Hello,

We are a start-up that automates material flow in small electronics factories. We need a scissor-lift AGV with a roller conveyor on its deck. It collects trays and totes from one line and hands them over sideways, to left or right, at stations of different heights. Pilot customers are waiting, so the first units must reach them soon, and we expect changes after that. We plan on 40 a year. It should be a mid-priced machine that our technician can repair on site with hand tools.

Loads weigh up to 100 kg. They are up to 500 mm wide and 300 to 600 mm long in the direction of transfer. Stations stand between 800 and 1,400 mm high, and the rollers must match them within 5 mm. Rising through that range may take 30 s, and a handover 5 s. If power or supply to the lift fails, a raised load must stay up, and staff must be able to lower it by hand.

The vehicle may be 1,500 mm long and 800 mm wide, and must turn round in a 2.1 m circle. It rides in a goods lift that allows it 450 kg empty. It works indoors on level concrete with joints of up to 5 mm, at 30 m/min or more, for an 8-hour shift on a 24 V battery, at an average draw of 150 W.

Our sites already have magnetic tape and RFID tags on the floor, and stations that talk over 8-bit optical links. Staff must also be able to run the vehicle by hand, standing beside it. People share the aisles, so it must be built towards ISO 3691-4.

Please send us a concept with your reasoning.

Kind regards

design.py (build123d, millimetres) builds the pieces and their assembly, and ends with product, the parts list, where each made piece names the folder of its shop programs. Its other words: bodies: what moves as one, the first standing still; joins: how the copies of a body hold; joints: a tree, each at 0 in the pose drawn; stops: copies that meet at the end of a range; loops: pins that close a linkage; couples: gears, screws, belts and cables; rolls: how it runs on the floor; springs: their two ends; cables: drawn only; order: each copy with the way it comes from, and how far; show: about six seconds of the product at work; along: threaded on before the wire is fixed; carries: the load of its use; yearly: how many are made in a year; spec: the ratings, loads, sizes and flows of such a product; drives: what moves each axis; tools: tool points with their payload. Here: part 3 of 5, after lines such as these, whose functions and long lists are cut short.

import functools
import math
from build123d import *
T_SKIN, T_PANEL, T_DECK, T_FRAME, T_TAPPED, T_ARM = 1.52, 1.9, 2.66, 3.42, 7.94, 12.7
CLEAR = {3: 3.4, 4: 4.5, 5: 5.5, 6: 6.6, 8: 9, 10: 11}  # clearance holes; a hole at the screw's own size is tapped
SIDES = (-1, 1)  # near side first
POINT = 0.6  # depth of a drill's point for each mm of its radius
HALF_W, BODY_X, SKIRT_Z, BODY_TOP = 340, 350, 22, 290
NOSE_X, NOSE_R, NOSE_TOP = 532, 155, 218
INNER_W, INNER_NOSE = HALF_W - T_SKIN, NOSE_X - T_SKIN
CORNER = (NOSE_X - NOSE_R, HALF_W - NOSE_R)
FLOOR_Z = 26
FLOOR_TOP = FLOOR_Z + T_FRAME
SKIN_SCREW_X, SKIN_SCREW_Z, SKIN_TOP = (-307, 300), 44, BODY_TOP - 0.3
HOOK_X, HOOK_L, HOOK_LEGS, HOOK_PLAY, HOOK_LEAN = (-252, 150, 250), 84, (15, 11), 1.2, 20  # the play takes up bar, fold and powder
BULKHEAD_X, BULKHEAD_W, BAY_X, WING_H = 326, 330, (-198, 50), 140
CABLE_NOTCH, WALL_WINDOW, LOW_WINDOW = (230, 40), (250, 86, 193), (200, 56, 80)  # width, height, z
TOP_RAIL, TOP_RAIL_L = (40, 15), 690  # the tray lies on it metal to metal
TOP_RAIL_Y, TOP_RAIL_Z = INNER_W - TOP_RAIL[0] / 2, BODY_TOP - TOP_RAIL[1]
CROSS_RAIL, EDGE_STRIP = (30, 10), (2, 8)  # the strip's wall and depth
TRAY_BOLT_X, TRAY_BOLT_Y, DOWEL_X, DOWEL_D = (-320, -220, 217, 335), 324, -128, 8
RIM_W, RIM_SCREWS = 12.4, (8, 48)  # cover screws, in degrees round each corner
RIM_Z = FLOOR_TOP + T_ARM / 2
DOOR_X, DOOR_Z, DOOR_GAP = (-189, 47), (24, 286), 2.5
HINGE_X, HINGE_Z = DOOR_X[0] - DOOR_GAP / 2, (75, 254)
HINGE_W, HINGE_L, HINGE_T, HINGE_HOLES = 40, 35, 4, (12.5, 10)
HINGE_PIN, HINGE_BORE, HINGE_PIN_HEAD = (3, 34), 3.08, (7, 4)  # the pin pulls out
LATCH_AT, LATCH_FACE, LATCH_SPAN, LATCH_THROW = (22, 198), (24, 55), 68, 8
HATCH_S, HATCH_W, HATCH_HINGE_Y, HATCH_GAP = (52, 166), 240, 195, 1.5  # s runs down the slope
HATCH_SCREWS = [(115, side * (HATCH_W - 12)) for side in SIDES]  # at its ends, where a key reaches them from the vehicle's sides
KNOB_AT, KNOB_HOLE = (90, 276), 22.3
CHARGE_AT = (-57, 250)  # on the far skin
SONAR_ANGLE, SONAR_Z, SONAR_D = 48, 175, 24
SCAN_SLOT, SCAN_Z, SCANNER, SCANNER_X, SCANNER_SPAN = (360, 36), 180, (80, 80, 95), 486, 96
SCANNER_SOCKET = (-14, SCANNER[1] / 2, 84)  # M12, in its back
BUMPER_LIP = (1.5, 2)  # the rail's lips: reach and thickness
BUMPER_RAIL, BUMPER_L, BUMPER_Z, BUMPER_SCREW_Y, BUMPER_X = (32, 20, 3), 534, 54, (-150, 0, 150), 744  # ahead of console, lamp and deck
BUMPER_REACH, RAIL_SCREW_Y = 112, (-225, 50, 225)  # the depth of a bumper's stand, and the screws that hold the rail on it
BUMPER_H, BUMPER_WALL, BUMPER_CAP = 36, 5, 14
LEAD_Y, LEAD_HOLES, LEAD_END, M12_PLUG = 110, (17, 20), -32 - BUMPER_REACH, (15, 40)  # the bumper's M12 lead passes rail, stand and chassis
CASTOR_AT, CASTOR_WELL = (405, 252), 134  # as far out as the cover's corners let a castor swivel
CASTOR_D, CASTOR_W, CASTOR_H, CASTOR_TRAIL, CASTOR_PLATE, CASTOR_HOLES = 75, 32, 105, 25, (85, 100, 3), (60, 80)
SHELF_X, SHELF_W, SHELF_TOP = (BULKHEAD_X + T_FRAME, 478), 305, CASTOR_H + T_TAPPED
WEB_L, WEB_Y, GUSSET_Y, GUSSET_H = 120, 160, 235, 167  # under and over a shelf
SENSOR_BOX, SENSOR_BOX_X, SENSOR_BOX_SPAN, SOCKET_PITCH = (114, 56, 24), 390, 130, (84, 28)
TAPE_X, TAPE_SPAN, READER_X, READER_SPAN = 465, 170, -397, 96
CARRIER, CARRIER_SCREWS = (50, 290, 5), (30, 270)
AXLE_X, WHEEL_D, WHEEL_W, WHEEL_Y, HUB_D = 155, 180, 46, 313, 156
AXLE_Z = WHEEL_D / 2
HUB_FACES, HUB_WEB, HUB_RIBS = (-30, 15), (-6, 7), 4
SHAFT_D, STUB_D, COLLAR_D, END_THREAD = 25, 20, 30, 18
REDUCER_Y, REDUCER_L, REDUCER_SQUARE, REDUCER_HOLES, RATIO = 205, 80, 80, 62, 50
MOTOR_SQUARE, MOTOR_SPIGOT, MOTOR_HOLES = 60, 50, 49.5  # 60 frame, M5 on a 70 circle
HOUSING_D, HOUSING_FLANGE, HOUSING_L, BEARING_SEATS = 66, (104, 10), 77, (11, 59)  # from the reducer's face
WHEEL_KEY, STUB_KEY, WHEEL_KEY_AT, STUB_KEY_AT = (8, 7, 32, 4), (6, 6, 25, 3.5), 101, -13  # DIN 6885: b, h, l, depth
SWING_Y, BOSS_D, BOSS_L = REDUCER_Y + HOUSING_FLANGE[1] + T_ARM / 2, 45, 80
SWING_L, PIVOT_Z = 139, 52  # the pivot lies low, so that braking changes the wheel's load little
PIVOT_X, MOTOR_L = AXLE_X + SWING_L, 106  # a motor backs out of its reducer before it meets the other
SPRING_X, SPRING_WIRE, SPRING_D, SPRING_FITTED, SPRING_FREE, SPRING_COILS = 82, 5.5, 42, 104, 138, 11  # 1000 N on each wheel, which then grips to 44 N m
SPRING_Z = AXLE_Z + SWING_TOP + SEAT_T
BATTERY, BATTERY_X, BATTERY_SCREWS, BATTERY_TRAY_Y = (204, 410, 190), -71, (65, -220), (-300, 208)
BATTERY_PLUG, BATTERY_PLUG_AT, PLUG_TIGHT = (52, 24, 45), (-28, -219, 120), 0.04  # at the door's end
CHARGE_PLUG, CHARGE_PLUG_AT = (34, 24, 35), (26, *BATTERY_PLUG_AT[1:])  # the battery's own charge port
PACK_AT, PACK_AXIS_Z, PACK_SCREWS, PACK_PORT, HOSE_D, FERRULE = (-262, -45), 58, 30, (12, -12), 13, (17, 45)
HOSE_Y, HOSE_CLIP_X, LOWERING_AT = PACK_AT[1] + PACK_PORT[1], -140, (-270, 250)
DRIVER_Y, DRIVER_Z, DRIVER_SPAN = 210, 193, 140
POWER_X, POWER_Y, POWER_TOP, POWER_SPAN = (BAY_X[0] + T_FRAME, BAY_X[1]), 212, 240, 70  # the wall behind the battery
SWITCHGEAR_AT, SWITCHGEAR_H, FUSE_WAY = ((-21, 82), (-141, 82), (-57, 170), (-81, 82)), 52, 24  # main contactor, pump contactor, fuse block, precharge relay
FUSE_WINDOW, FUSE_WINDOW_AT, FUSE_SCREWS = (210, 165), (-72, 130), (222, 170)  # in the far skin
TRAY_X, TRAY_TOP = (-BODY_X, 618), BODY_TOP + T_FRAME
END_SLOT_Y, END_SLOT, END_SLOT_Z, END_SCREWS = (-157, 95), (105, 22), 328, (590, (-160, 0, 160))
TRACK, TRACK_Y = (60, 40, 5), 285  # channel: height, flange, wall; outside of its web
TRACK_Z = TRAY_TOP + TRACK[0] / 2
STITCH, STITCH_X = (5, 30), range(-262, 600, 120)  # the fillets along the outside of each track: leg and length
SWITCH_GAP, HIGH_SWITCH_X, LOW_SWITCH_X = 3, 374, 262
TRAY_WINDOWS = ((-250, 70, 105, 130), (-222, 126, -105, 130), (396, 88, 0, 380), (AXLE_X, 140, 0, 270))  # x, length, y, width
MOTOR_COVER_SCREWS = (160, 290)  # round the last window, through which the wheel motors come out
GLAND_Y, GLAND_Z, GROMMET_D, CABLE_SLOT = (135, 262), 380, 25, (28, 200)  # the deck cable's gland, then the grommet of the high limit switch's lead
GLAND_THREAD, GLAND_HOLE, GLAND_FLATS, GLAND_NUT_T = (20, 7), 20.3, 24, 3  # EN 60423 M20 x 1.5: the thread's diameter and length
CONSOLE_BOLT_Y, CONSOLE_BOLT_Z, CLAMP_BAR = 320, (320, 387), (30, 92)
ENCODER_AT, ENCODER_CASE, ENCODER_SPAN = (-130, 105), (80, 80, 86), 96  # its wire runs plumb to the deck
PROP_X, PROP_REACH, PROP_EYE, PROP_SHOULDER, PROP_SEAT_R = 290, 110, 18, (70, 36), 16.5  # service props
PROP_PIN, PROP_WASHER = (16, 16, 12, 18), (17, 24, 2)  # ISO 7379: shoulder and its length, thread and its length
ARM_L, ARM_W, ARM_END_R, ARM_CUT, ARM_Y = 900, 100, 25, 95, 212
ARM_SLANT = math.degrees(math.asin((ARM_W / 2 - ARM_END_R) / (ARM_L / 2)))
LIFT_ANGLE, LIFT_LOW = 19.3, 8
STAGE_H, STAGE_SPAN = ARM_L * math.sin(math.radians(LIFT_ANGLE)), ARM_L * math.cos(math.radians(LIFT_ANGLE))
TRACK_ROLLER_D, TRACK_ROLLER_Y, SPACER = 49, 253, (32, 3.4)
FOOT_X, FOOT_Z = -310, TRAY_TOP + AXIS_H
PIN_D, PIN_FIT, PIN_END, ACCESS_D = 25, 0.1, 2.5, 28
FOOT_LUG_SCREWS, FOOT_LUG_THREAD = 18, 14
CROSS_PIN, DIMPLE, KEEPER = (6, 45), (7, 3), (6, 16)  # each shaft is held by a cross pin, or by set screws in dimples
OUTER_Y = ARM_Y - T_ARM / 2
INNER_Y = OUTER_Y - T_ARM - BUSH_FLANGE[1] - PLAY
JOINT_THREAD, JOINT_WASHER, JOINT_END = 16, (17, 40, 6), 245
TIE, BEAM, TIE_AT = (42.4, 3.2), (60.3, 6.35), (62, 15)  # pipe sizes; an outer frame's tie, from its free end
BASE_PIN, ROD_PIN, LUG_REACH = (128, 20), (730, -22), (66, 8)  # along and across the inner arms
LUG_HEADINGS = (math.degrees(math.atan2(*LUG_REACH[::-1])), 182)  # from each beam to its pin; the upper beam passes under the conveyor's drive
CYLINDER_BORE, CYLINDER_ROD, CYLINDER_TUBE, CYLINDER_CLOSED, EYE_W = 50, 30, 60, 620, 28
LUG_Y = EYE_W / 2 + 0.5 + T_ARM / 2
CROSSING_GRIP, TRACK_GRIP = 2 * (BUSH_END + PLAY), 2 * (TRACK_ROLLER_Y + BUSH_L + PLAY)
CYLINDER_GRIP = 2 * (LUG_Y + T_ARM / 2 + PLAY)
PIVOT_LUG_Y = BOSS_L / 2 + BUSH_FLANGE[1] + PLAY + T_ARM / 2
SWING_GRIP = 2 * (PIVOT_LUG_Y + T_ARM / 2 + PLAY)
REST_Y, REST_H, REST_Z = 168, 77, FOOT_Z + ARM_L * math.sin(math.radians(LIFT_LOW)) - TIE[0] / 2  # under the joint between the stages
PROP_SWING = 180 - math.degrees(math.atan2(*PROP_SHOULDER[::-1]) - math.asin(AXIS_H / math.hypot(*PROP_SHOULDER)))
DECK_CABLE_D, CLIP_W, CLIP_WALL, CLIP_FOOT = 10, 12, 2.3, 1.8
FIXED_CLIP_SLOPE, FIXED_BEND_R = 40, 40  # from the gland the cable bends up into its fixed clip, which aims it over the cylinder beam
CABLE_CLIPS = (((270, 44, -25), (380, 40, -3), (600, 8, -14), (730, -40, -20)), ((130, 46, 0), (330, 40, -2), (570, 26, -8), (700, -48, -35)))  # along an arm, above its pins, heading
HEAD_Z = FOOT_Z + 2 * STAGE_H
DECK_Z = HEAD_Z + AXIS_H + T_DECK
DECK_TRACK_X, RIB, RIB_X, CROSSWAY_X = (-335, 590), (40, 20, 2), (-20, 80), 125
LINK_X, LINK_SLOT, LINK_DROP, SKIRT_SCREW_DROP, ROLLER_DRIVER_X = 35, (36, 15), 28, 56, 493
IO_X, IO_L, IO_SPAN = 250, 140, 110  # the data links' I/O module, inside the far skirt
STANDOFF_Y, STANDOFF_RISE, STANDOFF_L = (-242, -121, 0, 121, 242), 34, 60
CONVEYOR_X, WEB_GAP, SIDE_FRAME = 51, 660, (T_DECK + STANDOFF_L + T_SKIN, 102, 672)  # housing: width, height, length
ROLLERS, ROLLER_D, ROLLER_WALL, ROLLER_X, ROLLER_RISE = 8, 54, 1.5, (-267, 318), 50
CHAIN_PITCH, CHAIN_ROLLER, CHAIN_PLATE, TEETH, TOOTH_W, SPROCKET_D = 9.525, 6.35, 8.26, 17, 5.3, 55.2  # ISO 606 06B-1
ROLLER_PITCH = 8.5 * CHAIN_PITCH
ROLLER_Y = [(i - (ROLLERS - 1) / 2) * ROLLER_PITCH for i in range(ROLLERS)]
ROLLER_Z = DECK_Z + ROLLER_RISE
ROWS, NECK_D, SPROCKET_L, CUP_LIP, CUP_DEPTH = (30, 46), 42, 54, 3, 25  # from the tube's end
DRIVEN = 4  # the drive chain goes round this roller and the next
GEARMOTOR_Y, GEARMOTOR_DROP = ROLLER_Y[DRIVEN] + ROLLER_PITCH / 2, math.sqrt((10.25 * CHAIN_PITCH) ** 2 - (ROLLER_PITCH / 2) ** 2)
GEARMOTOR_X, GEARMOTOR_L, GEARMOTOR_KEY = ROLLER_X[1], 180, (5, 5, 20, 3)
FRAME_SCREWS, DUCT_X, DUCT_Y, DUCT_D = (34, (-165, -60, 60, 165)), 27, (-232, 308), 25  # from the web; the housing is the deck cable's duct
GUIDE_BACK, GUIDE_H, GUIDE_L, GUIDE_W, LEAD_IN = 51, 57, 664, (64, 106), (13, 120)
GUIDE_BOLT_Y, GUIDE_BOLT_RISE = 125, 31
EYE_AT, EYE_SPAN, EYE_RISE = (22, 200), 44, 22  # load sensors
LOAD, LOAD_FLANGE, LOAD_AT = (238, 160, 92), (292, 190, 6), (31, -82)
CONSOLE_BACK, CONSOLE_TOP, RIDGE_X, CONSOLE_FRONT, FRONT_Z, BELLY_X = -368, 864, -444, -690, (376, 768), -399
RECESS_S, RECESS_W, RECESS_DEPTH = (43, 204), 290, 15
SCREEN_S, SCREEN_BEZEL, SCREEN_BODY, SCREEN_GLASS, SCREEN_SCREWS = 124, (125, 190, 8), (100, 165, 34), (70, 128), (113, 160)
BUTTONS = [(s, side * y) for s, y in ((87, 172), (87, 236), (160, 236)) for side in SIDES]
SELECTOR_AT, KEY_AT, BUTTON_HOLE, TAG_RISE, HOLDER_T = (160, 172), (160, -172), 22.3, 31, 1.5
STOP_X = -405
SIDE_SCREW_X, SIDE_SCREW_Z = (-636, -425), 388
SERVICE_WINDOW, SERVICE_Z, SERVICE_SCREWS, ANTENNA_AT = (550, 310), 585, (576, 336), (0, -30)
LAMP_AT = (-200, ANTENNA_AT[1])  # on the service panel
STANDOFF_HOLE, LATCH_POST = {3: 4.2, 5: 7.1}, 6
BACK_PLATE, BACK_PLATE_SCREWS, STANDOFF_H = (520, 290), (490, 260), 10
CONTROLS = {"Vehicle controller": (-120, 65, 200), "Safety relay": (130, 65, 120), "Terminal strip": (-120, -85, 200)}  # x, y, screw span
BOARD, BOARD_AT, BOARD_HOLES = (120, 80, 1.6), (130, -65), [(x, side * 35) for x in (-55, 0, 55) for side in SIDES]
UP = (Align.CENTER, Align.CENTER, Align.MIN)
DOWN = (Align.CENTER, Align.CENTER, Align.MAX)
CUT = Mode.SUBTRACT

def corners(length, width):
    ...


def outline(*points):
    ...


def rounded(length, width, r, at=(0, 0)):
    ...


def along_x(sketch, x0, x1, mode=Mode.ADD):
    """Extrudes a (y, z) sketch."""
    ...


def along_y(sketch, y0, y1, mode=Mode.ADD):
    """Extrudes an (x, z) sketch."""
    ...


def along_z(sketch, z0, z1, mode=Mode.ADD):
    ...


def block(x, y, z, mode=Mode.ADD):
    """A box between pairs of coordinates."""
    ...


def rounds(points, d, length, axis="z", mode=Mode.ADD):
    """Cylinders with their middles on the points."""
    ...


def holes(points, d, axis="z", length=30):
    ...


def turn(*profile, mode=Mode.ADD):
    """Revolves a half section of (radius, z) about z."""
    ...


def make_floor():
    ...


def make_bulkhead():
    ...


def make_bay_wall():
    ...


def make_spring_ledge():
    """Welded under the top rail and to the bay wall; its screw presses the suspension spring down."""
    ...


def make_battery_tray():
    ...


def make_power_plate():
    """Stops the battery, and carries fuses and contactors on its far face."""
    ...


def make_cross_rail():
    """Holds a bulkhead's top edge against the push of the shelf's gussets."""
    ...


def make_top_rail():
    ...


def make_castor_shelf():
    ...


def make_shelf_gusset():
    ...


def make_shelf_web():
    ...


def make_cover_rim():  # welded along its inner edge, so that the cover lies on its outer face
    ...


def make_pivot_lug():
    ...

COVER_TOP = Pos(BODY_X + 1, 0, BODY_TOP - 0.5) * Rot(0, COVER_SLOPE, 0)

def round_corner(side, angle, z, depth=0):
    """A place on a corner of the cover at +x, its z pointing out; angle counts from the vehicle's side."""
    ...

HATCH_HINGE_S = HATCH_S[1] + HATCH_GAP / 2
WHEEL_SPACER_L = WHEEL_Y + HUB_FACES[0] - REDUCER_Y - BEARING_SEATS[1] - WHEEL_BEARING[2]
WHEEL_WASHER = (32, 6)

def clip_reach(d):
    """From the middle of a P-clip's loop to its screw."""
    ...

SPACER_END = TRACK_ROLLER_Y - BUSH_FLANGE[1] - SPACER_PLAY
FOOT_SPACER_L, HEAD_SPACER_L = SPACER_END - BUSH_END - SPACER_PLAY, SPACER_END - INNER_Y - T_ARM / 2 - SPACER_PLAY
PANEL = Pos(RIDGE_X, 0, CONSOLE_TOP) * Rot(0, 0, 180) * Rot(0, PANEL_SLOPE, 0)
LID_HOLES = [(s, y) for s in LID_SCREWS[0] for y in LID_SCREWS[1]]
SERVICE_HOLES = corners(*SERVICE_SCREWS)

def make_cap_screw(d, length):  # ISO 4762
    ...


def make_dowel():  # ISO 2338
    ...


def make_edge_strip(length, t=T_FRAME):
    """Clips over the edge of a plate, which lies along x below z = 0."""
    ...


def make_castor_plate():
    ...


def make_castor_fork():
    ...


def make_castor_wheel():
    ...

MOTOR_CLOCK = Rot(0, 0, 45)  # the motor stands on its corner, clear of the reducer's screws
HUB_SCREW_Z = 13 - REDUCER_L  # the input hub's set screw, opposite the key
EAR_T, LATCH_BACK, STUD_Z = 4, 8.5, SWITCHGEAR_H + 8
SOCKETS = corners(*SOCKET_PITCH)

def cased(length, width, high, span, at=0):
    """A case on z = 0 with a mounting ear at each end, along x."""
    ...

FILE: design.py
def make_controller():
    with BuildPart() as controller:
        cased(180, 110, 52, CONTROLS["Vehicle controller"][2])
        for side in SIDES:
            block((-80, 80), (side * 38, side * 52), (52, 66))  # terminal plugs
    return controller.part


def make_safety_relay():  # base unit, speed monitor and two output modules, side by side
    with BuildPart() as relay:
        cased(100, 112, 78, CONTROLS["Safety relay"][2])
        block((-28, 28), (-55, 55), (78, 96))
    return relay.part


def make_terminal_strip():
    with BuildPart() as strip:
        cased(184, 44, 18, CONTROLS["Terminal strip"][2])
        with Locations((0, 0, 18)):
            with GridLocations(15, 0, 12, 1):
                Box(13, 36, 16, align=UP)
    return strip.part


def make_screen():
    with BuildPart() as screen:
        along_z(rounded(*SCREEN_BEZEL[:2], 4), 0, SCREEN_BEZEL[2])
        chamfer(screen.edges().group_by(Axis.Z)[-1], 1.5)
        along_z(rounded(*SCREEN_BODY[:2], 3), -SCREEN_BODY[2], 0)
        along_z(rounded(*SCREEN_GLASS, 1), SCREEN_BEZEL[2] - 2, SCREEN_BEZEL[2], CUT)
        holes(corners(*SCREEN_SCREWS), 3, length=12)
    return screen.part


def make_screen_glass():
    with BuildPart() as glass:
        along_z(rounded(*SCREEN_GLASS, 1), SCREEN_BEZEL[2] - 2, SCREEN_BEZEL[2] - 0.8)
    return glass.part


def operator(high, pocket):
    """The bezel and M22 barrel of a panel operator; z = 0 is the panel's face."""
    turn((0, -14), (11, -14), (11, 0), (14.75, 0), (14.75, high - 1.5), (13.25, high), (pocket, high), (pocket, 1), (0, 1))


def make_button_bezel():
    with BuildPart() as bezel:
        operator(8, 9.15)
    return bezel.part


def make_button_cap():
    with BuildPart() as cap:
        turn((0, 4), (9, 4), (9, 11), (15.5, 11), (15.5, 14), (13, 16), (7, 17.2), (0, 17.5))
    return cap.part


def make_selector():
    with BuildPart() as selector:
        operator(9, 10)
        Cylinder(10, 12, align=UP)
        along_z(rounded(8, 26, 3), 11, 27)
    return selector.part


def make_key_switch():
    with BuildPart() as head:
        operator(9, 9.5)
    return head.part


def make_switch_key():
    with BuildPart() as key:
        turn((0, 1), (9.5, 1), (9.5, 10), (0, 10))
        block((-1, 1), (-4, 4), (10, 16))
        along_x(rounded(24, 18, 6, (0, 23)), -1, 1)
    return key.part


def make_warning_lamp():
    with BuildPart() as lamp:
        turn((0, -14), (11, -14), (11, 0), (14.75, 0), (14.75, 16), (0, 16))
        fillet(lamp.edges().sort_by(Axis.Z)[-1], 10)
    return lamp.part


def make_stop_plate():
    with BuildPart() as plate:
        along_z(rounded(32, 32, 5), 0, HOLDER_T)
        holes([(0, 0)], BUTTON_HOLE)
    return plate.part


def make_stop_collar():
    with BuildPart() as collar:
        operator(12, 9.15)
        holes([(0, 0, 4.5)], 20, length=7)
    return collar.part


def make_stop_head():
    with BuildPart() as head:
        turn((0, 6), (9.9, 6), (9.9, 8), (9, 8), (9, 17), (14.5, 17), (15, 31), (21, 32), (21.5, 36), (19, 40), (10, 42.5), (0, 43))
    return head.part


def make_contact_block():  # screws onto an operator's barrel from behind
    with BuildPart() as contacts:
        Cylinder(14, 8, align=DOWN)
        along_z(rounded(30, 34, 2), -18, -8)
        with Locations(*[(x, 0, -18) for x in (-8, 8)]):
            Box(12, 34, 26, align=DOWN)
        Cylinder(11, 14, align=DOWN, mode=CUT)
    return contacts.part


def make_tag_holder():
    with BuildPart() as holder:
        along_z(rounded(TAG_RISE + 26, 31, 3, (2 - TAG_RISE / 2, 0)), 0, HOLDER_T)
        holes([(0, 0)], BUTTON_HOLE)
    return holder.part


def make_tag():
    with BuildPart() as tag:
        along_z(rounded(17, 26, 1, (1 - TAG_RISE, 0)), HOLDER_T, HOLDER_T + 1)
    return tag.part

def make_isolator_knob():
    with BuildPart() as knob:
        turn((0, -14), (11, -14), (11, 0), (19, 0), (19, 4), (16, 14), (0, 14))
        along_z(rounded(34, 10, 4), 13, 24)
    return knob.part


def make_charge_socket():
    with BuildPart() as socket:
        turn((0, -14), (11, -14), (11, 0), (19, 0), (19, 4), (17, 6), (0, 6))
    return socket.part


def make_power_contacts():  # the terminal body behind the isolator's knob or the socket
    with BuildPart() as body:
        Cylinder(21, 44, align=DOWN)
        Cylinder(11, 14, align=DOWN, mode=CUT)
    return body.part


def make_sonar():
    r = SONAR_D / 2
    with BuildPart() as sonar:
        turn((0, -28), (r, -28), (r, 0), (r + 3, 0), (r + 3, 1), (r + 1.5, 2), (0, 2))
    return sonar.part


def make_ring_nut(d):
    with BuildPart() as nut:
        Cylinder(d / 2 + 4, 6, align=DOWN)
        holes([(0, 0)], d)
    return nut.part


def make_antenna():
    with BuildPart() as puck:
        turn((0, -12), (6, -12), (6, 0), (23, 0), (23, 8), (18, 13), (0, 14))
    return puck.part


def bumper_nose(inset=0):
    """The D section of the rubber."""
    r = BUMPER_H / 2 - inset
    with BuildSketch() as section:
        with Locations((0, BUMPER_X - NOSE_X - BUMPER_REACH - BUMPER_H / 2)):
            Circle(r)
            Rectangle(2 * r, BUMPER_X - NOSE_X - BUMPER_REACH, align=(Align.CENTER, Align.MAX))
        split(bisect_by=Plane.ZX.offset(BUMPER_RAIL[1] + inset))
    return section.sketch


def make_bumper_edge():
    (w, h, wall), half = BUMPER_RAIL, BUMPER_L / 2
    neck, barb = w / 2 - wall - BUMPER_LIP[0], h - BUMPER_LIP[1]
    foot = [(neck, h + 2), (neck, barb), (neck + 1.2, barb), (neck - 2, h - 8)]
    with BuildPart() as edge:
        along_x(bumper_nose(), -half, half)
        along_x(outline(*foot, *[(-y, z) for y, z in foot[::-1]]), -half, half)
        along_x(bumper_nose(BUMPER_WALL), -half, half, CUT)
        rounds([(LEAD_Y, 0, (LEAD_END + h) / 2)], M12_PLUG[0], h - LEAD_END)  # its lead and M12 socket
        holes([(LEAD_Y, 0, LEAD_END)], 12, length=20)
    return edge.part


def make_bumper_cap():
    w, h, _ = BUMPER_RAIL
    with BuildPart() as cap:
        along_x(bumper_nose(-0.5), 0, BUMPER_CAP)
        along_x(rounded(w, h + 4, 3, (0, h / 2 + 2)), 0, BUMPER_CAP)
        along_x(bumper_nose(BUMPER_WALL), -10, 0)
    return cap.part


def hinge_leaf(way, knuckles):
    with BuildPart() as leaf:
        along_z(rounded(HINGE_W / 2 - HINGE_T - 0.3, HINGE_L, 2.5, (way * (HINGE_W / 2 + HINGE_T + 0.3) / 2, 0)), 0, HINGE_T)
        for y, length in knuckles:
            rounds([(0, y, HINGE_T)], 2 * HINGE_T - 0.4, length, "y")
            block((0, way * 2 * HINGE_T), (y - length / 2, y + length / 2), (0.6, HINGE_T))
        with Locations(*[(way * HINGE_HOLES[0], end * HINGE_HOLES[1], HINGE_T) for end in SIDES]):
            CounterSinkHole(CLEAR[3] / 2, 3.36, counter_sink_angle=90)
    return leaf.part


def make_fixed_leaf():
    with BuildPart() as leaf:
        add(hinge_leaf(-1, [(end * 12, 10) for end in SIDES]))
        holes([(0, 0, HINGE_T)], HINGE_BORE, "y", HINGE_L)
    return leaf.part


def make_moving_leaf():
    with BuildPart() as leaf:
        add(hinge_leaf(1, [(0, 13.7)]))
        holes([(0, 0, HINGE_T)], HINGE_BORE, "y", HINGE_L)
    return leaf.part


def make_hinge_pin():
    (d, length), (head, high) = HINGE_PIN, HINGE_PIN_HEAD
    with BuildPart() as rod:
        rounds([(0, 0, HINGE_T)], d, length, "y")
        chamfer(rod.edges().sort_by(Axis.Y)[0], 0.6)
        rounds([(0, (length + high) / 2, HINGE_T)], head, high, "y")
    return rod.part


def make_latch_case():  # z = 0 is the door's outer face
    (w, h), back = LATCH_FACE, -T_SKIN
    with BuildPart() as case:
        along_z(rounded(w, h, 2), -LATCH_BACK, 2)
        along_z(rounded(12, LATCH_SPAN + 10, 3), -LATCH_BACK, -LATCH_POST)
        holes([(0, end * LATCH_SPAN / 2) for end in SIDES], CLEAR[3])
        block((3 - w / 2, w / 2 - 3), (6 - h / 2, h / 2 - 6), (back - 4.2, 2), CUT)
        block((0, w), (-8.1, 8.1), (back - 4.2, back - 0.1), CUT)
    return case.part


def make_latch_bolt():
    (w, h), back = LATCH_FACE, -T_SKIN
    pull = (3 - w / 2 + LATCH_THROW, w / 2 - 3)
    with BuildPart() as bolt:
        block(pull, (6.1 - h / 2, h / 2 - 6.1), (back - 4.1, 0.5))
        tip = DOOR_X[1] - LATCH_AT[0] + LATCH_THROW - 1
        along_y(outline((pull[0], back - 0.7), (tip, back - 0.7), (tip, back - 1.5), (tip - 4, back - 4.1), (pull[0], back - 4.1)), -8, 8)
    return bolt.part


LABEL, LABEL_AT = (70, 96), (-409, 813)


def make_hazard_label():
    with BuildPart() as label:
        along_z(rounded(*LABEL, 3), 0, 0.3)
    return label.part


def make_sample_box():
    (w, length, h), wall = LOAD, 3
    with BuildPart() as box:
        along_z(rounded(*LOAD_FLANGE[:2], 6), 0, LOAD_FLANGE[2])
        along_z(rounded(w, length, 4), 0, h)
        along_z(rounded(w - 2 * wall, length - 2 * wall, 2), LOAD_FLANGE[2], h - wall, CUT)
    return box.part


# ---------------------------------------------------------------- where the copies stand

X, Y, Z = Vector(1, 0, 0), Vector(0, 1, 0), Vector(0, 0, 1)
FLIP, QUARTER, HALF_TURN, STAND, KEYED = Rot(180, 0, 0), Rot(0, 0, 90), Rot(0, 0, 180), Rot(90, 0, 0), Rot(0, 90, 0)


def facing(at, z, x=None):
    return Plane(origin=at, x_dir=x, z_dir=z).location


def across(x, y, z):
    """For a plate across the vehicle: its x along y, its y up."""
    return facing((x, y, z), X, Y)


def on_side(x, y, z):
    """On a side wall, looking out, with y up."""
    side = math.copysign(1, y)
    return facing((x, y, z), Y * side, X * -side)


def on(frames, points, z=0, pose=Pos()):
    return [frame * Pos(x, y, z) * pose for frame in frames for x, y in points]


def ears(frames, span):
    return on(frames, [(end * span / 2, 0) for end in SIDES], EAR_T)


def behind(screws, grip):
    """For the clinch nuts of these screws, on the far face of what they clamp."""
    return on(screws, [(0, 0)], -grip, FLIP)


def both_ends(frames, length, inward=False):
    """On each frame's z axis, length apart, looking away from one another."""
    return [frame * Pos(0, 0, end * length / 2) * (FLIP if (end < 0) != inward else Pos()) for frame in frames for end in SIDES]


def keepers(pins, dimples):
    """The set screws that stand in these pins' dimples."""
    top = (PIN_D - PIN_FIT) / 2 - DIMPLE[1] + POINT * (KEEPER[0] / 2 - 0.6) + KEEPER[1]
    return [frame * facing((0, top, end * dimples), Y) for frame in pins for end in SIDES]


ENDS = [HALF_TURN, Pos()]  # console end first
TOPS = [end * COVER_TOP for end in ENDS]
CASTORS = [Pos(x, y, CASTOR_H) for x, y in corners(2 * CASTOR_AT[0], 2 * CASTOR_AT[1])]
DRIVES = [facing((AXLE_X, side * REDUCER_Y, AXLE_Z), Y * side, X) for side in SIDES]
MOTORS = [drive * Pos(0, 0, -REDUCER_L) * clock for drive, clock in zip(DRIVES, (MOTOR_CLOCK, MOTOR_CLOCK.inverse()))]  # plugs upward
WHEELS = on(DRIVES, [(0, 0)], WHEEL_Y - REDUCER_Y)
SWINGS = [Pos(PIVOT_X, side * SWING_Y, PIVOT_Z) * STAND for side in SIDES]
DRIVERS = [facing((BULKHEAD_X, side * DRIVER_Y, DRIVER_Z), -X, Y) for side in SIDES]
SOUNDER = facing((-BULKHEAD_X, -DRIVER_Y, DRIVER_Z), X, Y)  # behind the near vent
SWITCHGEAR = [facing((x, POWER_Y + T_FRAME, z), Y, Z) for x, z in SWITCHGEAR_AT]
SCANNERS, SENSOR_BOXES = (on(ENDS, [(x, 0)], SHELF_TOP, QUARTER) for x in (SCANNER_X, SENSOR_BOX_X))
PACK, ENCODER = Pos(*PACK_AT, FLOOR_TOP), Pos(*ENCODER_AT, TRAY_TOP) * QUARTER
CARRIERS, BATTERY_BAY = [Pos(x, 0, FLOOR_Z) for x in (-TAPE_X, TAPE_X, READER_X)], Pos(BATTERY_X, 0, FLOOR_TOP + T_SKIN)
LOWERING, FUSE_COVER, MOTOR_COVER = across(POWER_X[0], *LOWERING_AT), on_side(FUSE_WINDOW_AT[0], HALF_W, FUSE_WINDOW_AT[1]), Pos(AXLE_X, 0, TRAY_TOP)
PROP_PINS = [facing((PROP_X, side * (TRACK_Y - TRACK[1]), FOOT_Z), Y * -side) for side in SIDES]
HOSE_CLIP = Pos(HOSE_CLIP_X, HOSE_Y, TRAY_TOP) * QUARTER.inverse()
HINGES = [*(on_side(HINGE_X, -HALF_W, z) for z in HINGE_Z), *on(TOPS, [(HATCH_HINGE_S, side * HATCH_HINGE_Y) for side in SIDES], 0, HALF_TURN)]
LATCH = on_side(LATCH_AT[0], -HALF_W, LATCH_AT[1])
BUMPER_STANDS = [end * across(NOSE_X, 0, BUMPER_Z) for end in ENDS]
BUMPERS = [end * across(NOSE_X + BUMPER_REACH, 0, BUMPER_Z) for end in ENDS]
CHARGE = on_side(CHARGE_AT[0], HALF_W, CHARGE_AT[1])
SONAR_NUT_DEPTH = T_SKIN + (SONAR_D / 2 + 4) ** 2 / (2 * (NOSE_R - T_SKIN))

# A scissor frame's x runs up its arms from their lower pins.
LOWER_INNER, UPPER_INNER = (Pos(FOOT_X, 0, FOOT_Z + stage * STAGE_H) * Rot(0, -LIFT_ANGLE, 0) for stage in (0, 1))
LOWER_OUTER, UPPER_OUTER = (Pos(FOOT_X + STAGE_SPAN, 0, FOOT_Z + stage * STAGE_H) * HALF_TURN * Rot(0, -LIFT_ANGLE, 0) for stage in (0, 1))


def pin(frame, s, n=0, y=0):
    """A place in a scissor frame, its z across the vehicle."""
    return frame * Pos(s, y, n) * STAND


def cylinder_length(angle):
    rise, angle = ARM_L * math.sin(math.radians(angle)), math.radians(angle)
    return math.hypot(ROD_PIN[0] - BASE_PIN[0] + rise * math.sin(angle), ROD_PIN[1] - BASE_PIN[1] + rise * math.cos(angle))


BEAMS = [pin(frame, *at) * Rot(0, 0, heading) * Pos(-math.hypot(*LUG_REACH), 0) for frame, at, heading in zip((LOWER_INNER, UPPER_INNER), (BASE_PIN, ROD_PIN), LUG_HEADINGS)]
CYLINDER_PINS = on(BEAMS, [(math.hypot(*LUG_REACH), 0)])
CYLINDER_WAY = (CYLINDER_PINS[1].position - CYLINDER_PINS[0].position).normalized()
CYLINDER, EXTENSION = facing(CYLINDER_PINS[0].position, CYLINDER_WAY.cross(Y), CYLINDER_WAY), cylinder_length(LIFT_ANGLE) - CYLINDER_CLOSED
CROSSINGS = [pin(LOWER_INNER, 0), pin(LOWER_INNER, ARM_L / 2), pin(UPPER_INNER, ARM_L / 2), Pos(FOOT_X, 0, HEAD_Z) * STAND * FLIP]  # foot, two centres, head
INNER_TIES = [pin(frame, k * ARM_L / 2) for frame in (LOWER_INNER, UPPER_INNER) for k in range(3)]
OUTER_MIDDLES = [pin(LOWER_OUTER, ARM_L / 2), pin(UPPER_OUTER, ARM_L / 2) * HALF_TURN]  # x away from the tie, z to the far side
OUTER_TIES = on(OUTER_MIDDLES, [(TIE_AT[0] - ARM_L / 2, TIE_AT[1])])
STAGE_JOINTS, TRACK_SHAFTS = [pin(UPPER_INNER, 0), pin(LOWER_INNER, ARM_L)], [pin(LOWER_OUTER, 0), pin(UPPER_INNER, ARM_L)]
TRACK_ROLLERS = both_ends(TRACK_SHAFTS, 2 * TRACK_ROLLER_Y)
# The deck cable's clips: inside the far lower inner arm, and outside the far upper outer arm
CLIPS = [pin(frame, s, n, y - T_TAPPED) * Rot(0, 0, heading + (90 if n < -20 else -90))
         for frame, y, clips in zip((LOWER_INNER, UPPER_OUTER), (INNER_Y - T_ARM / 2, -ARM_Y), CABLE_CLIPS) for s, n, heading in clips]
# The gland's dome nut lies inside the console, since the cylinder beam swings up close in front of the wall
GLAND = facing((-BODY_X - T_SKIN, GLAND_Y[0], GLAND_Z), -X, Y)
FIXED_CLIP = (Pos(GLAND.position + X * GLAND_THREAD[1] + Z * FIXED_BEND_R) * STAND * Rot(0, 0, FIXED_CLIP_SLOPE + 90)
              * Pos(-FIXED_BEND_R, -CLIP_W / 2, -DECK_CABLE_D / 2 - CLIP_WALL))

FRAMES = [Pos(CONVEYOR_X - WEB_GAP / 2, 0, DECK_Z) * HALF_TURN, Pos(CONVEYOR_X + WEB_GAP / 2, 0, DECK_Z)]
GUIDES, DECK_SOCKET = on(FRAMES, [(GUIDE_BACK, 0)], SIDE_FRAME[1]), FRAMES[0] * Pos(DUCT_X, DUCT_Y[0])
LOAD_SENSORS = on(FRAMES[:1], [(EYE_AT[0], side * EYE_AT[1]) for side in SIDES], SIDE_FRAME[1], QUARTER)
DRIVE_ENDS = [facing((ROLLER_X[1], y, ROLLER_Z), X, Z if k % 2 else -Z) for k, y in enumerate(ROLLER_Y)]
PLAIN_ENDS = [facing((ROLLER_X[0], y, ROLLER_Z), -X, Z) for y in ROLLER_Y]
LINKS = [k for k in range(ROLLERS - 1) if k != DRIVEN]  # each chain's first roller
GEARMOTOR = across(GEARMOTOR_X, GEARMOTOR_Y, ROLLER_Z - GEARMOTOR_DROP)
GEARMOTOR_SHAFT = GEARMOTOR * Rot(0, 0, -90 - 90 / TEETH)
SKIRT_BOXES = [on_side(x, side * (HALF_W - T_DECK), DECK_Z - SKIRT_SCREW_DROP) for x, side in ((LINK_X, -1), (LINK_X, 1), (ROLLER_DRIVER_X, -1))]
IO_MODULE = on_side(IO_X, HALF_W - T_DECK, DECK_Z - SKIRT_SCREW_DROP)

DESK, STOP = PANEL * Pos(0, 0, -RECESS_DEPTH), Pos(STOP_X, 0, CONSOLE_TOP)
SERVICE = facing((CONSOLE_FRONT, 0, SERVICE_Z), -X, -Y)
LAMPS = [TOPS[1] * Pos(*KNOB_AT), SERVICE * Pos(*LAMP_AT, T_SKIN)]
RACK = facing((CONSOLE_BACK - STANDOFF_H, 0, SERVICE_Z), -X, -Y)
RACKED = {name: RACK * Pos(x, y, T_PANEL) for name, (x, y, _) in CONTROLS.items()}
LIFT_BOARD = RACK * Pos(*BOARD_AT, STANDOFF_H)
SIDE_BOXES = [on_side(sum(SIDE_SCREW_X) / 2, side * INNER_W, SIDE_SCREW_Z) for side in SIDES]

AT = {
    # Chassis frame
    "Floor": [Pos(0, 0, FLOOR_Z)],
    "Bulkhead": [across(x, 0, FLOOR_TOP) for x in (-BULKHEAD_X - T_FRAME, BULKHEAD_X)],
    "Bay wall": [across(x, 0, FLOOR_TOP) for x in BAY_X],
    "Top rail": [Pos(0, -TOP_RAIL_Y, TOP_RAIL_Z + TOP_RAIL[1]) * FLIP, Pos(0, TOP_RAIL_Y, TOP_RAIL_Z)],
    "Cross rail": on(ENDS, [(BULKHEAD_X - CROSS_RAIL[0] / 2, 0)], BODY_TOP),
    "Spring ledge": [Pos(SPRING_X, side * SWING_Y, TOP_RAIL_Z - T_ARM / 2) * pose for side, pose in zip(SIDES, (FLIP, Pos()))],
    "Power plate": [Pos(0, POWER_Y + T_FRAME) * STAND],
    "Battery tray": [Pos(BATTERY_X, 0, FLOOR_TOP)],
    "Shelf web": on(ENDS, [(SHELF_X[0], side * WEB_Y) for side in SIDES], FLOOR_TOP, STAND),
    "Castor shelf": on(ENDS, [(0, 0)], CASTOR_H),
    "Shelf gusset": on(ENDS, [(SHELF_X[0], side * GUSSET_Y) for side in SIDES], SHELF_TOP, STAND),
    "Cover rim": [end * Pos(CORNER[0], side * CORNER[1], RIM_Z) * Rot(0, 0, side * (90 - sum(RIM_SCREWS) / 2)) for end in ENDS for side in SIDES],
    "Pivot lug": [swing * Pos(0, 0, end * PIVOT_LUG_Y) for swing in SWINGS for end in SIDES],
    "Dowel": [Pos(DOWEL_X, side * TRAY_BOLT_Y, TRAY_TOP - 19) for side in SIDES],
    "Notch strip": [*(Pos(x + T_FRAME / 2, 0, BODY_TOP - CABLE_NOTCH[1]) * QUARTER for x in (-BULKHEAD_X - T_FRAME, BULKHEAD_X, *BAY_X)), Pos(sum(POWER_X) / 2, POWER_Y + T_FRAME / 2, POWER_TOP)],
    # Castors
    "Castor plate": CASTORS,
    "Castor fork": CASTORS,
    "Castor wheel": on(CASTORS, [(-CASTOR_TRAIL, 0)], CASTOR_D / 2 - CASTOR_H, STAND),
    "Castor screw, thread lock": on(CASTORS, corners(*CASTOR_HOLES), -CASTOR_PLATE[2], FLIP),
    # Drive units
    "Swing arm": [Pos(AXLE_X, side * SWING_Y, AXLE_Z) * STAND for side in SIDES],
    "Pivot boss": SWINGS,
    "Swing bush": both_ends(SWINGS, BOSS_L),
    "Swing pin": SWINGS,
    "Swing pin screw, thread lock": keepers(SWINGS, PIVOT_LUG_Y),
    "Spring seat": [Pos(SPRING_X, side * SWING_Y, SPRING_Z) for side in SIDES],
    "Suspension spring": [Pos(SPRING_X, side * SWING_Y, SPRING_Z) for side in SIDES],
    "Spring cap": [Pos(SPRING_X, side * SWING_Y, SPRING_Z + SPRING_FITTED) * FLIP for side in SIDES],
    "Spring screw, nylon patch": [Pos(SPRING_X, side * SWING_Y, TOP_RAIL_Z) for side in SIDES],  # backed off, it frees the spring and unloads the wheel
    "Bearing housing": DRIVES,
    "Wheel shaft": DRIVES,
    "Wheel bearing inner ring": [drive * Pos(0, 0, z) for drive in DRIVES for z in BEARING_SEATS],
    "Wheel bearing outer ring": [drive * Pos(0, 0, z) for drive in DRIVES for z in BEARING_SEATS],
    "Stub key": on(DRIVES, [(STUB_D / 2 - STUB_KEY[3], 0)], STUB_KEY_AT, KEYED),
    "Wheel key": on(DRIVES, [(SHAFT_D / 2 - WHEEL_KEY[3], 0)], WHEEL_KEY_AT, KEYED),
    "Reducer case": DRIVES,
    "Reducer output": DRIVES,
    "Reducer input": on(MOTORS, [(0, 0)], REDUCER_L),
    "Hub set screw, thread lock": [motor * facing((-11.99, 0, REDUCER_L + HUB_SCREW_Z), -X) for motor in MOTORS],
    "Reducer screw": on(DRIVES, corners(REDUCER_HOLES, REDUCER_HOLES), -8, FLIP),
    "Wheel motor": MOTORS,
    "Wheel motor rotor": MOTORS,
    "Motor screw": on(MOTORS, corners(MOTOR_HOLES, MOTOR_HOLES), -8, FLIP),
    "Wheel spacer": on(WHEELS, [(0, 0)], HUB_FACES[0] - WHEEL_SPACER_L / 2),
    "Wheel hub": WHEELS,
    "Wheel tread": WHEELS,
    "Wheel washer": on(WHEELS, [(0, 0)], HUB_FACES[1]),
    "Wheel screw, thread lock": on(WHEELS, [(0, 0)], HUB_FACES[1] + WHEEL_WASHER[1]),
    # Power and sensors in the chassis
    "Battery": [BATTERY_BAY],
    "Battery plug": [BATTERY_BAY * Pos(*BATTERY_PLUG_AT)],
    "Charge plug": [BATTERY_BAY * Pos(*CHARGE_PLUG_AT)],
    "Battery screw, thread lock": [Pos(BATTERY_X + side * BATTERY_SCREWS[0], BATTERY_SCREWS[1], FLOOR_TOP + T_SKIN + EAR_T) for side in SIDES],
    "Power pack": [PACK],
    "Power pack screw, thread lock": on([PACK], [(side * PACK_SCREWS, 0) for side in SIDES], -T_FRAME, FLIP),
    "Lowering knob": [LOWERING],
    "Lowering knob nut": [LOWERING * Pos(0, 0, -T_FRAME)],
    "Wheel driver": DRIVERS,
    "Contactor": SWITCHGEAR[:2],
    "Fuse holder": SWITCHGEAR[2:3],
    "Precharge relay": SWITCHGEAR[3:],
    "Scanner": SCANNERS,
    "Sensor box": SENSOR_BOXES,
    "Sensor plug": on(SENSOR_BOXES, SOCKETS, SENSOR_BOX[2]),
    "Trunk plug": on(SENSOR_BOXES, [(0, 0)], SENSOR_BOX[2], FLIP),
    "Scanner plug": [scanner * facing(SCANNER_SOCKET, Y) for scanner in SCANNERS],
    "Sounder": [SOUNDER],
    "Chassis device screw": [*ears(DRIVERS, DRIVER_SPAN), *ears(SWITCHGEAR, POWER_SPAN), *ears(SCANNERS, SCANNER_SPAN), *ears(SENSOR_BOXES, SENSOR_BOX_SPAN), *ears([SOUNDER], DRIVER_SPAN)],
    "Sensor carrier": CARRIERS,
    "Carrier screw": on(CARRIERS, corners(*CARRIER_SCREWS), -CARRIER[2], FLIP),
    "Tape sensor": CARRIERS[:2],
    "Tag reader": CARRIERS[2:],
    "Floor sensor screw": [carrier * Pos(0, side * span / 2, -CARRIER[2]) * FLIP for carrier, span in zip(CARRIERS, (TAPE_SPAN, TAPE_SPAN, READER_SPAN)) for side in SIDES],
    # Skins, door, end covers, bumpers
    "Front skin": [Pos(0, -HALF_W)],
    "Wheel skin": [Pos(0, -HALF_W)],
    "Far skin": [Pos(0, HALF_W)],
    "Skin hook": [Pos(x, side * INNER_W, TOP_RAIL_Z - T_SKIN) * pose for side, pose in zip(SIDES, (Pos(), HALF_TURN)) for x in HOOK_X],
    "Fuse cover": [FUSE_COVER],
    "Fuse cover screw": on([FUSE_COVER], corners(*FUSE_SCREWS), T_SKIN),
    "Door": [Pos(0, -HALF_W)],
    "Skin screw, thread lock": [on_side(x, side * HALF_W, SKIN_SCREW_Z) for side in SIDES for x in SKIN_SCREW_X],
    "Hinge fixed leaf": HINGES,
    "Hinge moving leaf": HINGES,
    "Hinge pin": [leaf * pose for leaf, pose in zip(HINGES, (Pos(), Pos(), *2 * (Pos(), HALF_TURN)))],  # heads up on the door, outward on the hatches
    "Fixed leaf screw": on(HINGES, [(-HINGE_HOLES[0], end * HINGE_HOLES[1]) for end in SIDES], HINGE_T),
    "Moving leaf screw": on(HINGES, [(HINGE_HOLES[0], end * HINGE_HOLES[1]) for end in SIDES], HINGE_T),
    "Latch case": [LATCH],
    "Latch bolt": [LATCH],
    "Latch standoff": on([LATCH], [(0, end * LATCH_SPAN / 2) for end in SIDES], 0, FLIP),
    "Latch screw": on([LATCH], [(0, end * LATCH_SPAN / 2) for end in SIDES], -LATCH_BACK, FLIP),
    "Cover wall": ENDS,
    "Cover top": TOPS,
    "Hatch": TOPS,
    "Hatch tab": [top * Pos(*at, -T_SKIN) * Rot(0, 0, -90 * side) for top in TOPS for at, side in zip(HATCH_SCREWS, SIDES)],
    "Hatch screw": on(TOPS, HATCH_SCREWS),
    "Cover screw, thread lock": [end * round_corner(side, angle, RIM_Z) for end in ENDS for side in SIDES for angle in RIM_SCREWS],
    "Isolator knob": on(TOPS[:1], [KNOB_AT]),
    "Isolator contacts": on(TOPS[:1], [KNOB_AT], -T_SKIN),
    "Warning lamp": LAMPS,
    "Lamp block": on(LAMPS, [(0, 0)], -T_SKIN),
    "Charge socket": [CHARGE],
    "Charge socket terminals": [CHARGE * Pos(0, 0, -T_SKIN)],
    "Sonar": [end * round_corner(side, SONAR_ANGLE, SONAR_Z) for end in ENDS for side in SIDES],
    "Sonar nut": [end * round_corner(side, SONAR_ANGLE, SONAR_Z, SONAR_NUT_DEPTH) for end in ENDS for side in SIDES],
    "Bumper stand": BUMPER_STANDS,
    "Stand screw, thread lock": on(BUMPER_STANDS, [(y, 0) for y in BUMPER_SCREW_Y], T_FRAME),
    "Bumper rail": BUMPERS,
    "Bumper edge": BUMPERS,
    "Bumper cap": [bumper * end * Pos(BUMPER_L / 2, 0) for bumper in BUMPERS for end in ENDS],
    "Bumper plug": on(BUMPERS, [(LEAD_Y, 0)], LEAD_END, FLIP),
    "Bumper screw, thread lock": on(BUMPERS, [(y, 0) for y in RAIL_SCREW_Y], BUMPER_RAIL[2]),
    # Base tray
    "Tray plate": [Pos(0, 0, BODY_TOP)],
    "Near track": [facing((0, -TRACK_Y, TRACK_Z), Y, X)],
    "Far track": [facing((0, TRACK_Y, TRACK_Z), -Y, X)],
    "Stitch weld": [Pos(x, side * TRACK_Y, TRAY_TOP) * end for side, end in zip(SIDES, ENDS) for x in STITCH_X],
    "Head plate": [across(-BODY_X, 0, TRAY_TOP)],
    "Tray gusset": [Pos(-BODY_X, side * (HALF_W - T_FRAME / 2), TRAY_TOP) * STAND for side in SIDES],
    "Foot lug": [Pos(FOOT_X, side * OUTER_Y, FOOT_Z) * STAND for side in SIDES],
    "Foot lug screw, thread lock": [facing((-BODY_X, side * OUTER_Y, FOOT_Z + end * FOOT_LUG_SCREWS), -X) for side in SIDES for end in SIDES],
    "Foot bush": both_ends(CROSSINGS[:1], 2 * OUTER_Y - T_ARM, inward=True),
    "Rest block": [Pos(FOOT_X, side * REST_Y, REST_Z) * STAND for side in SIDES],
    "Clip block": [FIXED_CLIP],
    "Fixed cable clip": [FIXED_CLIP],
    "Fixed clip screw, thread lock": on([FIXED_CLIP], [(clip_reach(DECK_CABLE_D), 0)], CLIP_FOOT),
    "Prop lug": [Pos(PROP_X, side * (TRACK_Y - TRACK[1] + T_ARM / 2), TRACK_Z) * STAND for side in SIDES],
    "Prop washer": PROP_PINS,
    "Service prop": [Pos(place.position) * STAND * Rot(0, 0, PROP_SWING) for place in on(PROP_PINS, [(0, 0)], (PROP_WASHER[2] + PROP_PIN[1]) / 2)],  # stowed
    "Prop screw, thread lock": PROP_PINS,
    "Motor cover": [MOTOR_COVER],
    "Motor cover screw": on([MOTOR_COVER], corners(*MOTOR_COVER_SCREWS), T_SKIN),
    "Hose clip": [HOSE_CLIP],
    "Hose clip screw, thread lock": on([HOSE_CLIP], [(clip_reach(HOSE_D), 0)], CLIP_FOOT),
    "Tray screw, thread lock": [Pos(x, side * TRAY_BOLT_Y, TRAY_TOP) for side in SIDES for x in TRAY_BOLT_X],
    "End wall": [Pos(TRAY_X[1], 0, BODY_TOP - T_FRAME)],
    "End wall screw, thread lock": [Pos(END_SCREWS[0], y, BODY_TOP - T_FRAME) * FLIP for y in END_SCREWS[1]],
    "Window strip": [facing((x - length / 2, y, BODY_TOP + T_FRAME / 2), X, Y) for x, length, y, _ in TRAY_WINDOWS[:2]],
    "High limit switch": [on_side(HIGH_SWITCH_X, TRACK_Y, TRACK_Z)],  # sees the end of the foot's track shaft at 39 degrees, just before the stroke ends
    "Low limit switch": [Pos(LOW_SWITCH_X, OUTER_Y, BODY_TOP) * FLIP],  # sees the lower outer arm as it comes to rest
    "Height encoder": [ENCODER],
    "Encoder screw": ears([ENCODER], ENCODER_SPAN),
    # Scissor: the lower frame's copies come first
    "Inner arm": [pin(frame, ARM_L / 2, y=side * INNER_Y) * Rot(0, 0, -ARM_SLANT) for frame in (LOWER_INNER, UPPER_INNER) for side in SIDES],

    "Near outer arm": on(OUTER_MIDDLES, [(0, 0)], -OUTER_Y, Rot(0, 0, -ARM_SLANT)),
    "Far outer arm": on(OUTER_MIDDLES, [(0, 0)], OUTER_Y, Rot(0, 0, -ARM_SLANT)),
    "Inner tie": INNER_TIES,
    "Cross pin": on(INNER_TIES, [(0, 0)], 0, STAND.inverse()),
    "Outer tie": OUTER_TIES,
    "Tie screw, thread lock": both_ends(OUTER_TIES, 2 * ARM_Y),
    "Cylinder beam": BEAMS,
    "Cylinder lug": [beam * Pos(0, 0, side * LUG_Y) for beam in BEAMS for side in SIDES],
    "Arm bush": both_ends([pin(frame, k * ARM_L / 2) for frame in (LOWER_OUTER, UPPER_OUTER) for k in range(3)], 2 * OUTER_Y - T_ARM, inward=True),
    "Crossing shaft": CROSSINGS[:3],
    "Head shaft": CROSSINGS[3:],
    "Head shaft screw, thread lock": keepers(CROSSINGS[3:], INNER_Y),
    "Joint shaft": STAGE_JOINTS,
    "Joint washer": both_ends(STAGE_JOINTS, CROSSING_GRIP),
    "Joint locknut": both_ends(STAGE_JOINTS, CROSSING_GRIP + 2 * JOINT_WASHER[2]),
    "Track shaft": TRACK_SHAFTS,
    "Foot spacer": both_ends(TRACK_SHAFTS[:1], 2 * SPACER_END - FOOT_SPACER_L),
    "Head spacer": both_ends(TRACK_SHAFTS[1:], 2 * SPACER_END - HEAD_SPACER_L),
    "Track roller": TRACK_ROLLERS,
    "Roller bush": [roller * FLIP for roller in TRACK_ROLLERS],
    "Cylinder barrel": [CYLINDER],
    "Cylinder rod": [CYLINDER * Pos(EXTENSION, 0)],
    "Cylinder pin": CYLINDER_PINS,
    "Cylinder pin screw, thread lock": keepers(CYLINDER_PINS, LUG_Y),
    "Crossing circlip": both_ends(CROSSINGS, CROSSING_GRIP),
    "Track circlip": both_ends(TRACK_SHAFTS, TRACK_GRIP),
    "Cylinder circlip": both_ends(CYLINDER_PINS, CYLINDER_GRIP),
    "Swing circlip": both_ends(SWINGS, SWING_GRIP),
    "Clip pad": CLIPS,
    "Cable clip": CLIPS,
    "Cable clip screw, thread lock": on(CLIPS, [(clip_reach(DECK_CABLE_D), 0)], CLIP_FOOT),
    # Platform
    "Platform": [Pos(0, 0, DECK_Z - T_DECK)],
    "Deck track": [facing((0, side * TRACK_Y, DECK_Z - T_DECK - TRACK[0] / 2), Y * -side, X) for side in SIDES],
    "Deck rib": [Pos(x, 0, DECK_Z - T_DECK - RIB[1]) for x in RIB_X],
    "Head lug": [Pos(FOOT_X, side * INNER_Y, HEAD_Z) * STAND * FLIP for side in SIDES],
    "Motor plate": [GEARMOTOR],
    "Wire anchor": [Pos(*ENCODER_AT, DECK_Z - T_DECK) * FLIP],
    "Gearmotor": [GEARMOTOR],
    "Gearmotor shaft": [GEARMOTOR_SHAFT],
    "Gearmotor screw, thread lock": on([GEARMOTOR], corners(MOTOR_HOLES, MOTOR_HOLES), T_FRAME),
    "Gearmotor key": [GEARMOTOR_SHAFT * Pos(7.5 - GEARMOTOR_KEY[3], 0, 21) * KEYED],
    "Motor sprocket": [GEARMOTOR_SHAFT * Pos(0, 0, ROWS[0])],
    "Sprocket set screw, thread lock": [GEARMOTOR_SHAFT * facing((0, 17.5, ROWS[0] - 13), Y)],
    "Data link": SKIRT_BOXES[:2],
    "Roller driver": SKIRT_BOXES[2:],
    "IO module": [IO_MODULE],
    "Skirt screw, nylon patch": [*on(SKIRT_BOXES, [(0, 0)], T_DECK), *on([IO_MODULE], [(end * IO_SPAN / 2, 0) for end in SIDES], T_DECK)],
    # Conveyor
    "Side frame": FRAMES,
    "Frame cap": on(FRAMES, [(0, side * (SIDE_FRAME[2] - T_DECK) / 2) for side in SIDES], 0, STAND),
    "Guide bracket": [frame * across(GUIDE_BACK - T_PANEL - T_TAPPED, 0, SIDE_FRAME[1]) for frame in FRAMES],
    "Frame screw, thread lock": on(FRAMES, [(FRAME_SCREWS[0], y) for y in FRAME_SCREWS[1]], T_DECK),
    "Cover standoff": [frame * across(T_DECK, y, STANDOFF_RISE) for frame in FRAMES for y in STANDOFF_Y],
    "Frame cover": [frame * across(SIDE_FRAME[0] - T_SKIN, 0, 0) for frame in FRAMES],
    "Frame cover bolt, thread lock": [frame * across(SIDE_FRAME[0], y, STANDOFF_RISE) for frame in FRAMES for y in STANDOFF_Y],
    "Narrow guide top": GUIDES[:1],
    "Narrow guide face": GUIDES[:1],
    "Wide guide top": GUIDES[1:],
    "Wide guide face": GUIDES[1:],
    "Guide bolt, thread lock": [frame * across(GUIDE_BACK, side * GUIDE_BOLT_Y, SIDE_FRAME[1] + GUIDE_BOLT_RISE) for frame in FRAMES for side in SIDES],
    "Load sensor": LOAD_SENSORS,
    "Load sensor screw": ears(LOAD_SENSORS, EYE_SPAN),
    "Frame grommet": [FRAMES[0] * Pos(DUCT_X, DUCT_Y[1], T_DECK), FRAMES[0] * Pos(DUCT_X, 0, SIDE_FRAME[1])],
    "Deck socket": [DECK_SOCKET],
    "Deck socket nut": [DECK_SOCKET * Pos(0, 0, T_DECK) * FLIP],
    "Deck plug": [DECK_SOCKET],
    "Roller tube": on(DRIVE_ENDS, [(0, 0)], (ROLLER_X[0] - ROLLER_X[1]) / 2),
    "Roller cup": PLAIN_ENDS,
    "Sprocket hub": DRIVE_ENDS,
    "Roller axle": [across(CONVEYOR_X, y, ROLLER_Z) for y in ROLLER_Y],
    "Axle screw, thread lock": [frame * across(T_DECK, side * y, ROLLER_RISE) for frame, side in zip(FRAMES, SIDES) for y in ROLLER_Y],
    "Link chain": [across(ROLLER_X[1] + ROWS[k % 2], ROLLER_Y[k] + ROLLER_PITCH / 2, ROLLER_Z) * Rot(0, 180 * (k % 2), 0) for k in LINKS],
    "Drive chain": [across(ROLLER_X[1] + ROWS[0], GEARMOTOR_Y, ROLLER_Z)],
    "Sample box": [Pos(*LOAD_AT, ROLLER_Z + ROLLER_D / 2)],
    # Console
    "Console side": [Pos(0, side * (HALF_W - T_SKIN / 2)) * STAND for side in SIDES],
    "Console back": [Pos()],
    "Console front": [Pos()],
    "Clamp bar": [facing((-BODY_X - T_SKIN, side * CONSOLE_BOLT_Y, sum(CONSOLE_BOLT_Z) / 2), -X, Y) for side in SIDES],
    "Console screw, thread lock": [across(T_TAPPED - BODY_X, side * CONSOLE_BOLT_Y, z) for side in SIDES for z in CONSOLE_BOLT_Z],
    "Console grommet": [across(-BODY_X, GLAND_Y[1], GLAND_Z)],
    "Cable gland": [GLAND],
    "Gland locknut": [GLAND * Pos(0, 0, -T_SKIN)],
    "Slot strip": [facing((-BODY_X - CABLE_SLOT[0], 0, BODY_TOP + T_SKIN / 2), X, Y)],
    "Lid clinch nut": on([PANEL], LID_HOLES, -T_SKIN, FLIP),
    "Panel clinch nut": on([SERVICE], SERVICE_HOLES, -T_SKIN, FLIP),
    "Console lid": [PANEL],
    "Control pan": [DESK * Pos(0, 0, -T_SKIN)],
    "Lid screw": on([PANEL], LID_HOLES, T_SKIN),
    "Touch screen": [DESK * Pos(SCREEN_S, 0)],
    "Screen glass": [DESK * Pos(SCREEN_S, 0)],
    "Screen screw": on([DESK * Pos(SCREEN_S, 0)], corners(*SCREEN_SCREWS), -T_SKIN, FLIP),
    "Tag holder": on([DESK], BUTTONS),
    "Tag": on([DESK], BUTTONS),
    "Button bezel": on([DESK], BUTTONS, HOLDER_T),
    "Button cap": on([DESK], BUTTONS, HOLDER_T),
    "Selector": on([DESK], [SELECTOR_AT]),
    "Key switch": on([DESK], [KEY_AT]),
    "Switch key": on([DESK], [KEY_AT]),
    "Button contacts": on([DESK], BUTTONS, -T_SKIN),
    "Selector contacts": on([DESK], [SELECTOR_AT], -T_SKIN),
    "Key switch contacts": on([DESK], [KEY_AT], -T_SKIN),
    "Stop plate": [STOP],
    "Emergency stop collar": [STOP * Pos(0, 0, HOLDER_T)],
    "Emergency stop head": [STOP * Pos(0, 0, HOLDER_T)],
    "Stop contacts": [STOP * Pos(0, 0, -T_SKIN)],
    "Converter": SIDE_BOXES[:1],
    "Radio": SIDE_BOXES[1:],
    "Side screw, thread lock": [on_side(x, side * HALF_W, SIDE_SCREW_Z) for side in SIDES for x in SIDE_SCREW_X],
    "Plate standoff": on([RACK], corners(*BACK_PLATE_SCREWS), -STANDOFF_H),
    "Back plate": [RACK],
    "Back plate screw, thread lock": on([RACK], corners(*BACK_PLATE_SCREWS), T_PANEL),
    **{name: [place] for name, place in RACKED.items()},
    "Console device screw": [screw for name, place in RACKED.items() for screw in ears([place], CONTROLS[name][2])],
    "Board standoff": on([LIFT_BOARD], BOARD_HOLES, -STANDOFF_H),
    "Lift board": [LIFT_BOARD],
    "Board screw": on([LIFT_BOARD], BOARD_HOLES, BOARD[2]),
    "Service panel": [SERVICE],
    "Panel screw": on([SERVICE], SERVICE_HOLES, T_SKIN),
    "Antenna": on([SERVICE], [ANTENNA_AT], T_SKIN),
    "Antenna nut": on([SERVICE], [ANTENNA_AT]),
    "Hazard label": [on_side(LABEL_AT[0], -HALF_W, LABEL_AT[1])],
}
# Clinch nuts, where the sheet is too thin for a thread of its own
AT |= {
    "Skin nut": behind(AT["Skin screw, thread lock"], T_SKIN + T_FRAME),
    "Bumper nut": behind(AT["Stand screw, thread lock"], 2 * T_FRAME + T_SKIN),
    "Rail nut": behind(AT["Bumper screw, thread lock"], BUMPER_RAIL[2] + T_FRAME),
    "Battery nut": behind(AT["Battery screw, thread lock"], EAR_T + T_SKIN + T_FRAME),
    "Fuse cover nut": behind(AT["Fuse cover screw"], 2 * T_SKIN),
    "Hose clip nut": behind(AT["Hose clip screw, thread lock"], CLIP_FOOT + T_FRAME),
    "Anchor nut": behind(AT["Wire anchor"], T_DECK),
    "Fixed leaf nut": behind(AT["Fixed leaf screw"], HINGE_T + T_SKIN),
    "Moving leaf nut": behind(AT["Moving leaf screw"], HINGE_T + T_SKIN),
    "Hatch nut": behind(AT["Hatch screw"], T_SKIN + T_PANEL),
    "End wall nut": behind(AT["End wall screw, thread lock"], 2 * T_FRAME),
    "Frame nut": behind(AT["Frame screw, thread lock"], 2 * T_DECK),
    "Standoff nut": behind(AT["Cover standoff"], T_DECK),
    "Load sensor nut": behind(AT["Load sensor screw"], EAR_T + T_DECK),
    "Back plate nut": behind(AT["Console device screw"], EAR_T + T_PANEL),
}


def placed(piece, name):
    return [place * piece for place in AT[name]]


if __name__ == "__main__":
    assembly = Compound(children=[
        *placed(make_floor(), "Floor"),  # Floor
        *placed(make_bulkhead(), "Bulkhead"),  # Bulkhead
        *placed(make_bay_wall(), "Bay wall"),  # Bay wall
        *placed(make_top_rail(), "Top rail"),  # Top rail
        *placed(make_cross_rail(), "Cross rail"),  # Cross rail
        *placed(make_spring_ledge(), "Spring ledge"),  # Spring ledge
        *placed(make_power_plate(), "Power plate"),  # Power plate
        *placed(make_battery_tray(), "Battery tray"),  # Battery tray
        *placed(make_shelf_web(), "Shelf web"),  # Shelf web
        *placed(make_castor_shelf(), "Castor shelf"),  # Castor shelf
        *placed(make_shelf_gusset(), "Shelf gusset"),  # Shelf gusset
        *placed(make_cover_rim(), "Cover rim"),  # Cover rim
        *placed(make_pivot_lug(), "Pivot lug"),  # Pivot lug
        *placed(make_dowel(), "Dowel"),  # Dowel
        *placed(make_edge_strip(190), "Notch strip"),  # Notch strip
        *placed(make_castor_plate(), "Castor plate"),  # Castor plate
        *placed(make_castor_fork(), "Castor fork"),  # Castor fork
        *placed(make_castor_wheel(), "Castor wheel"),  # Castor wheel
        *placed(make_cap_screw(8, 12), "Castor screw, thread lock"),  # Castor screw, thread lock
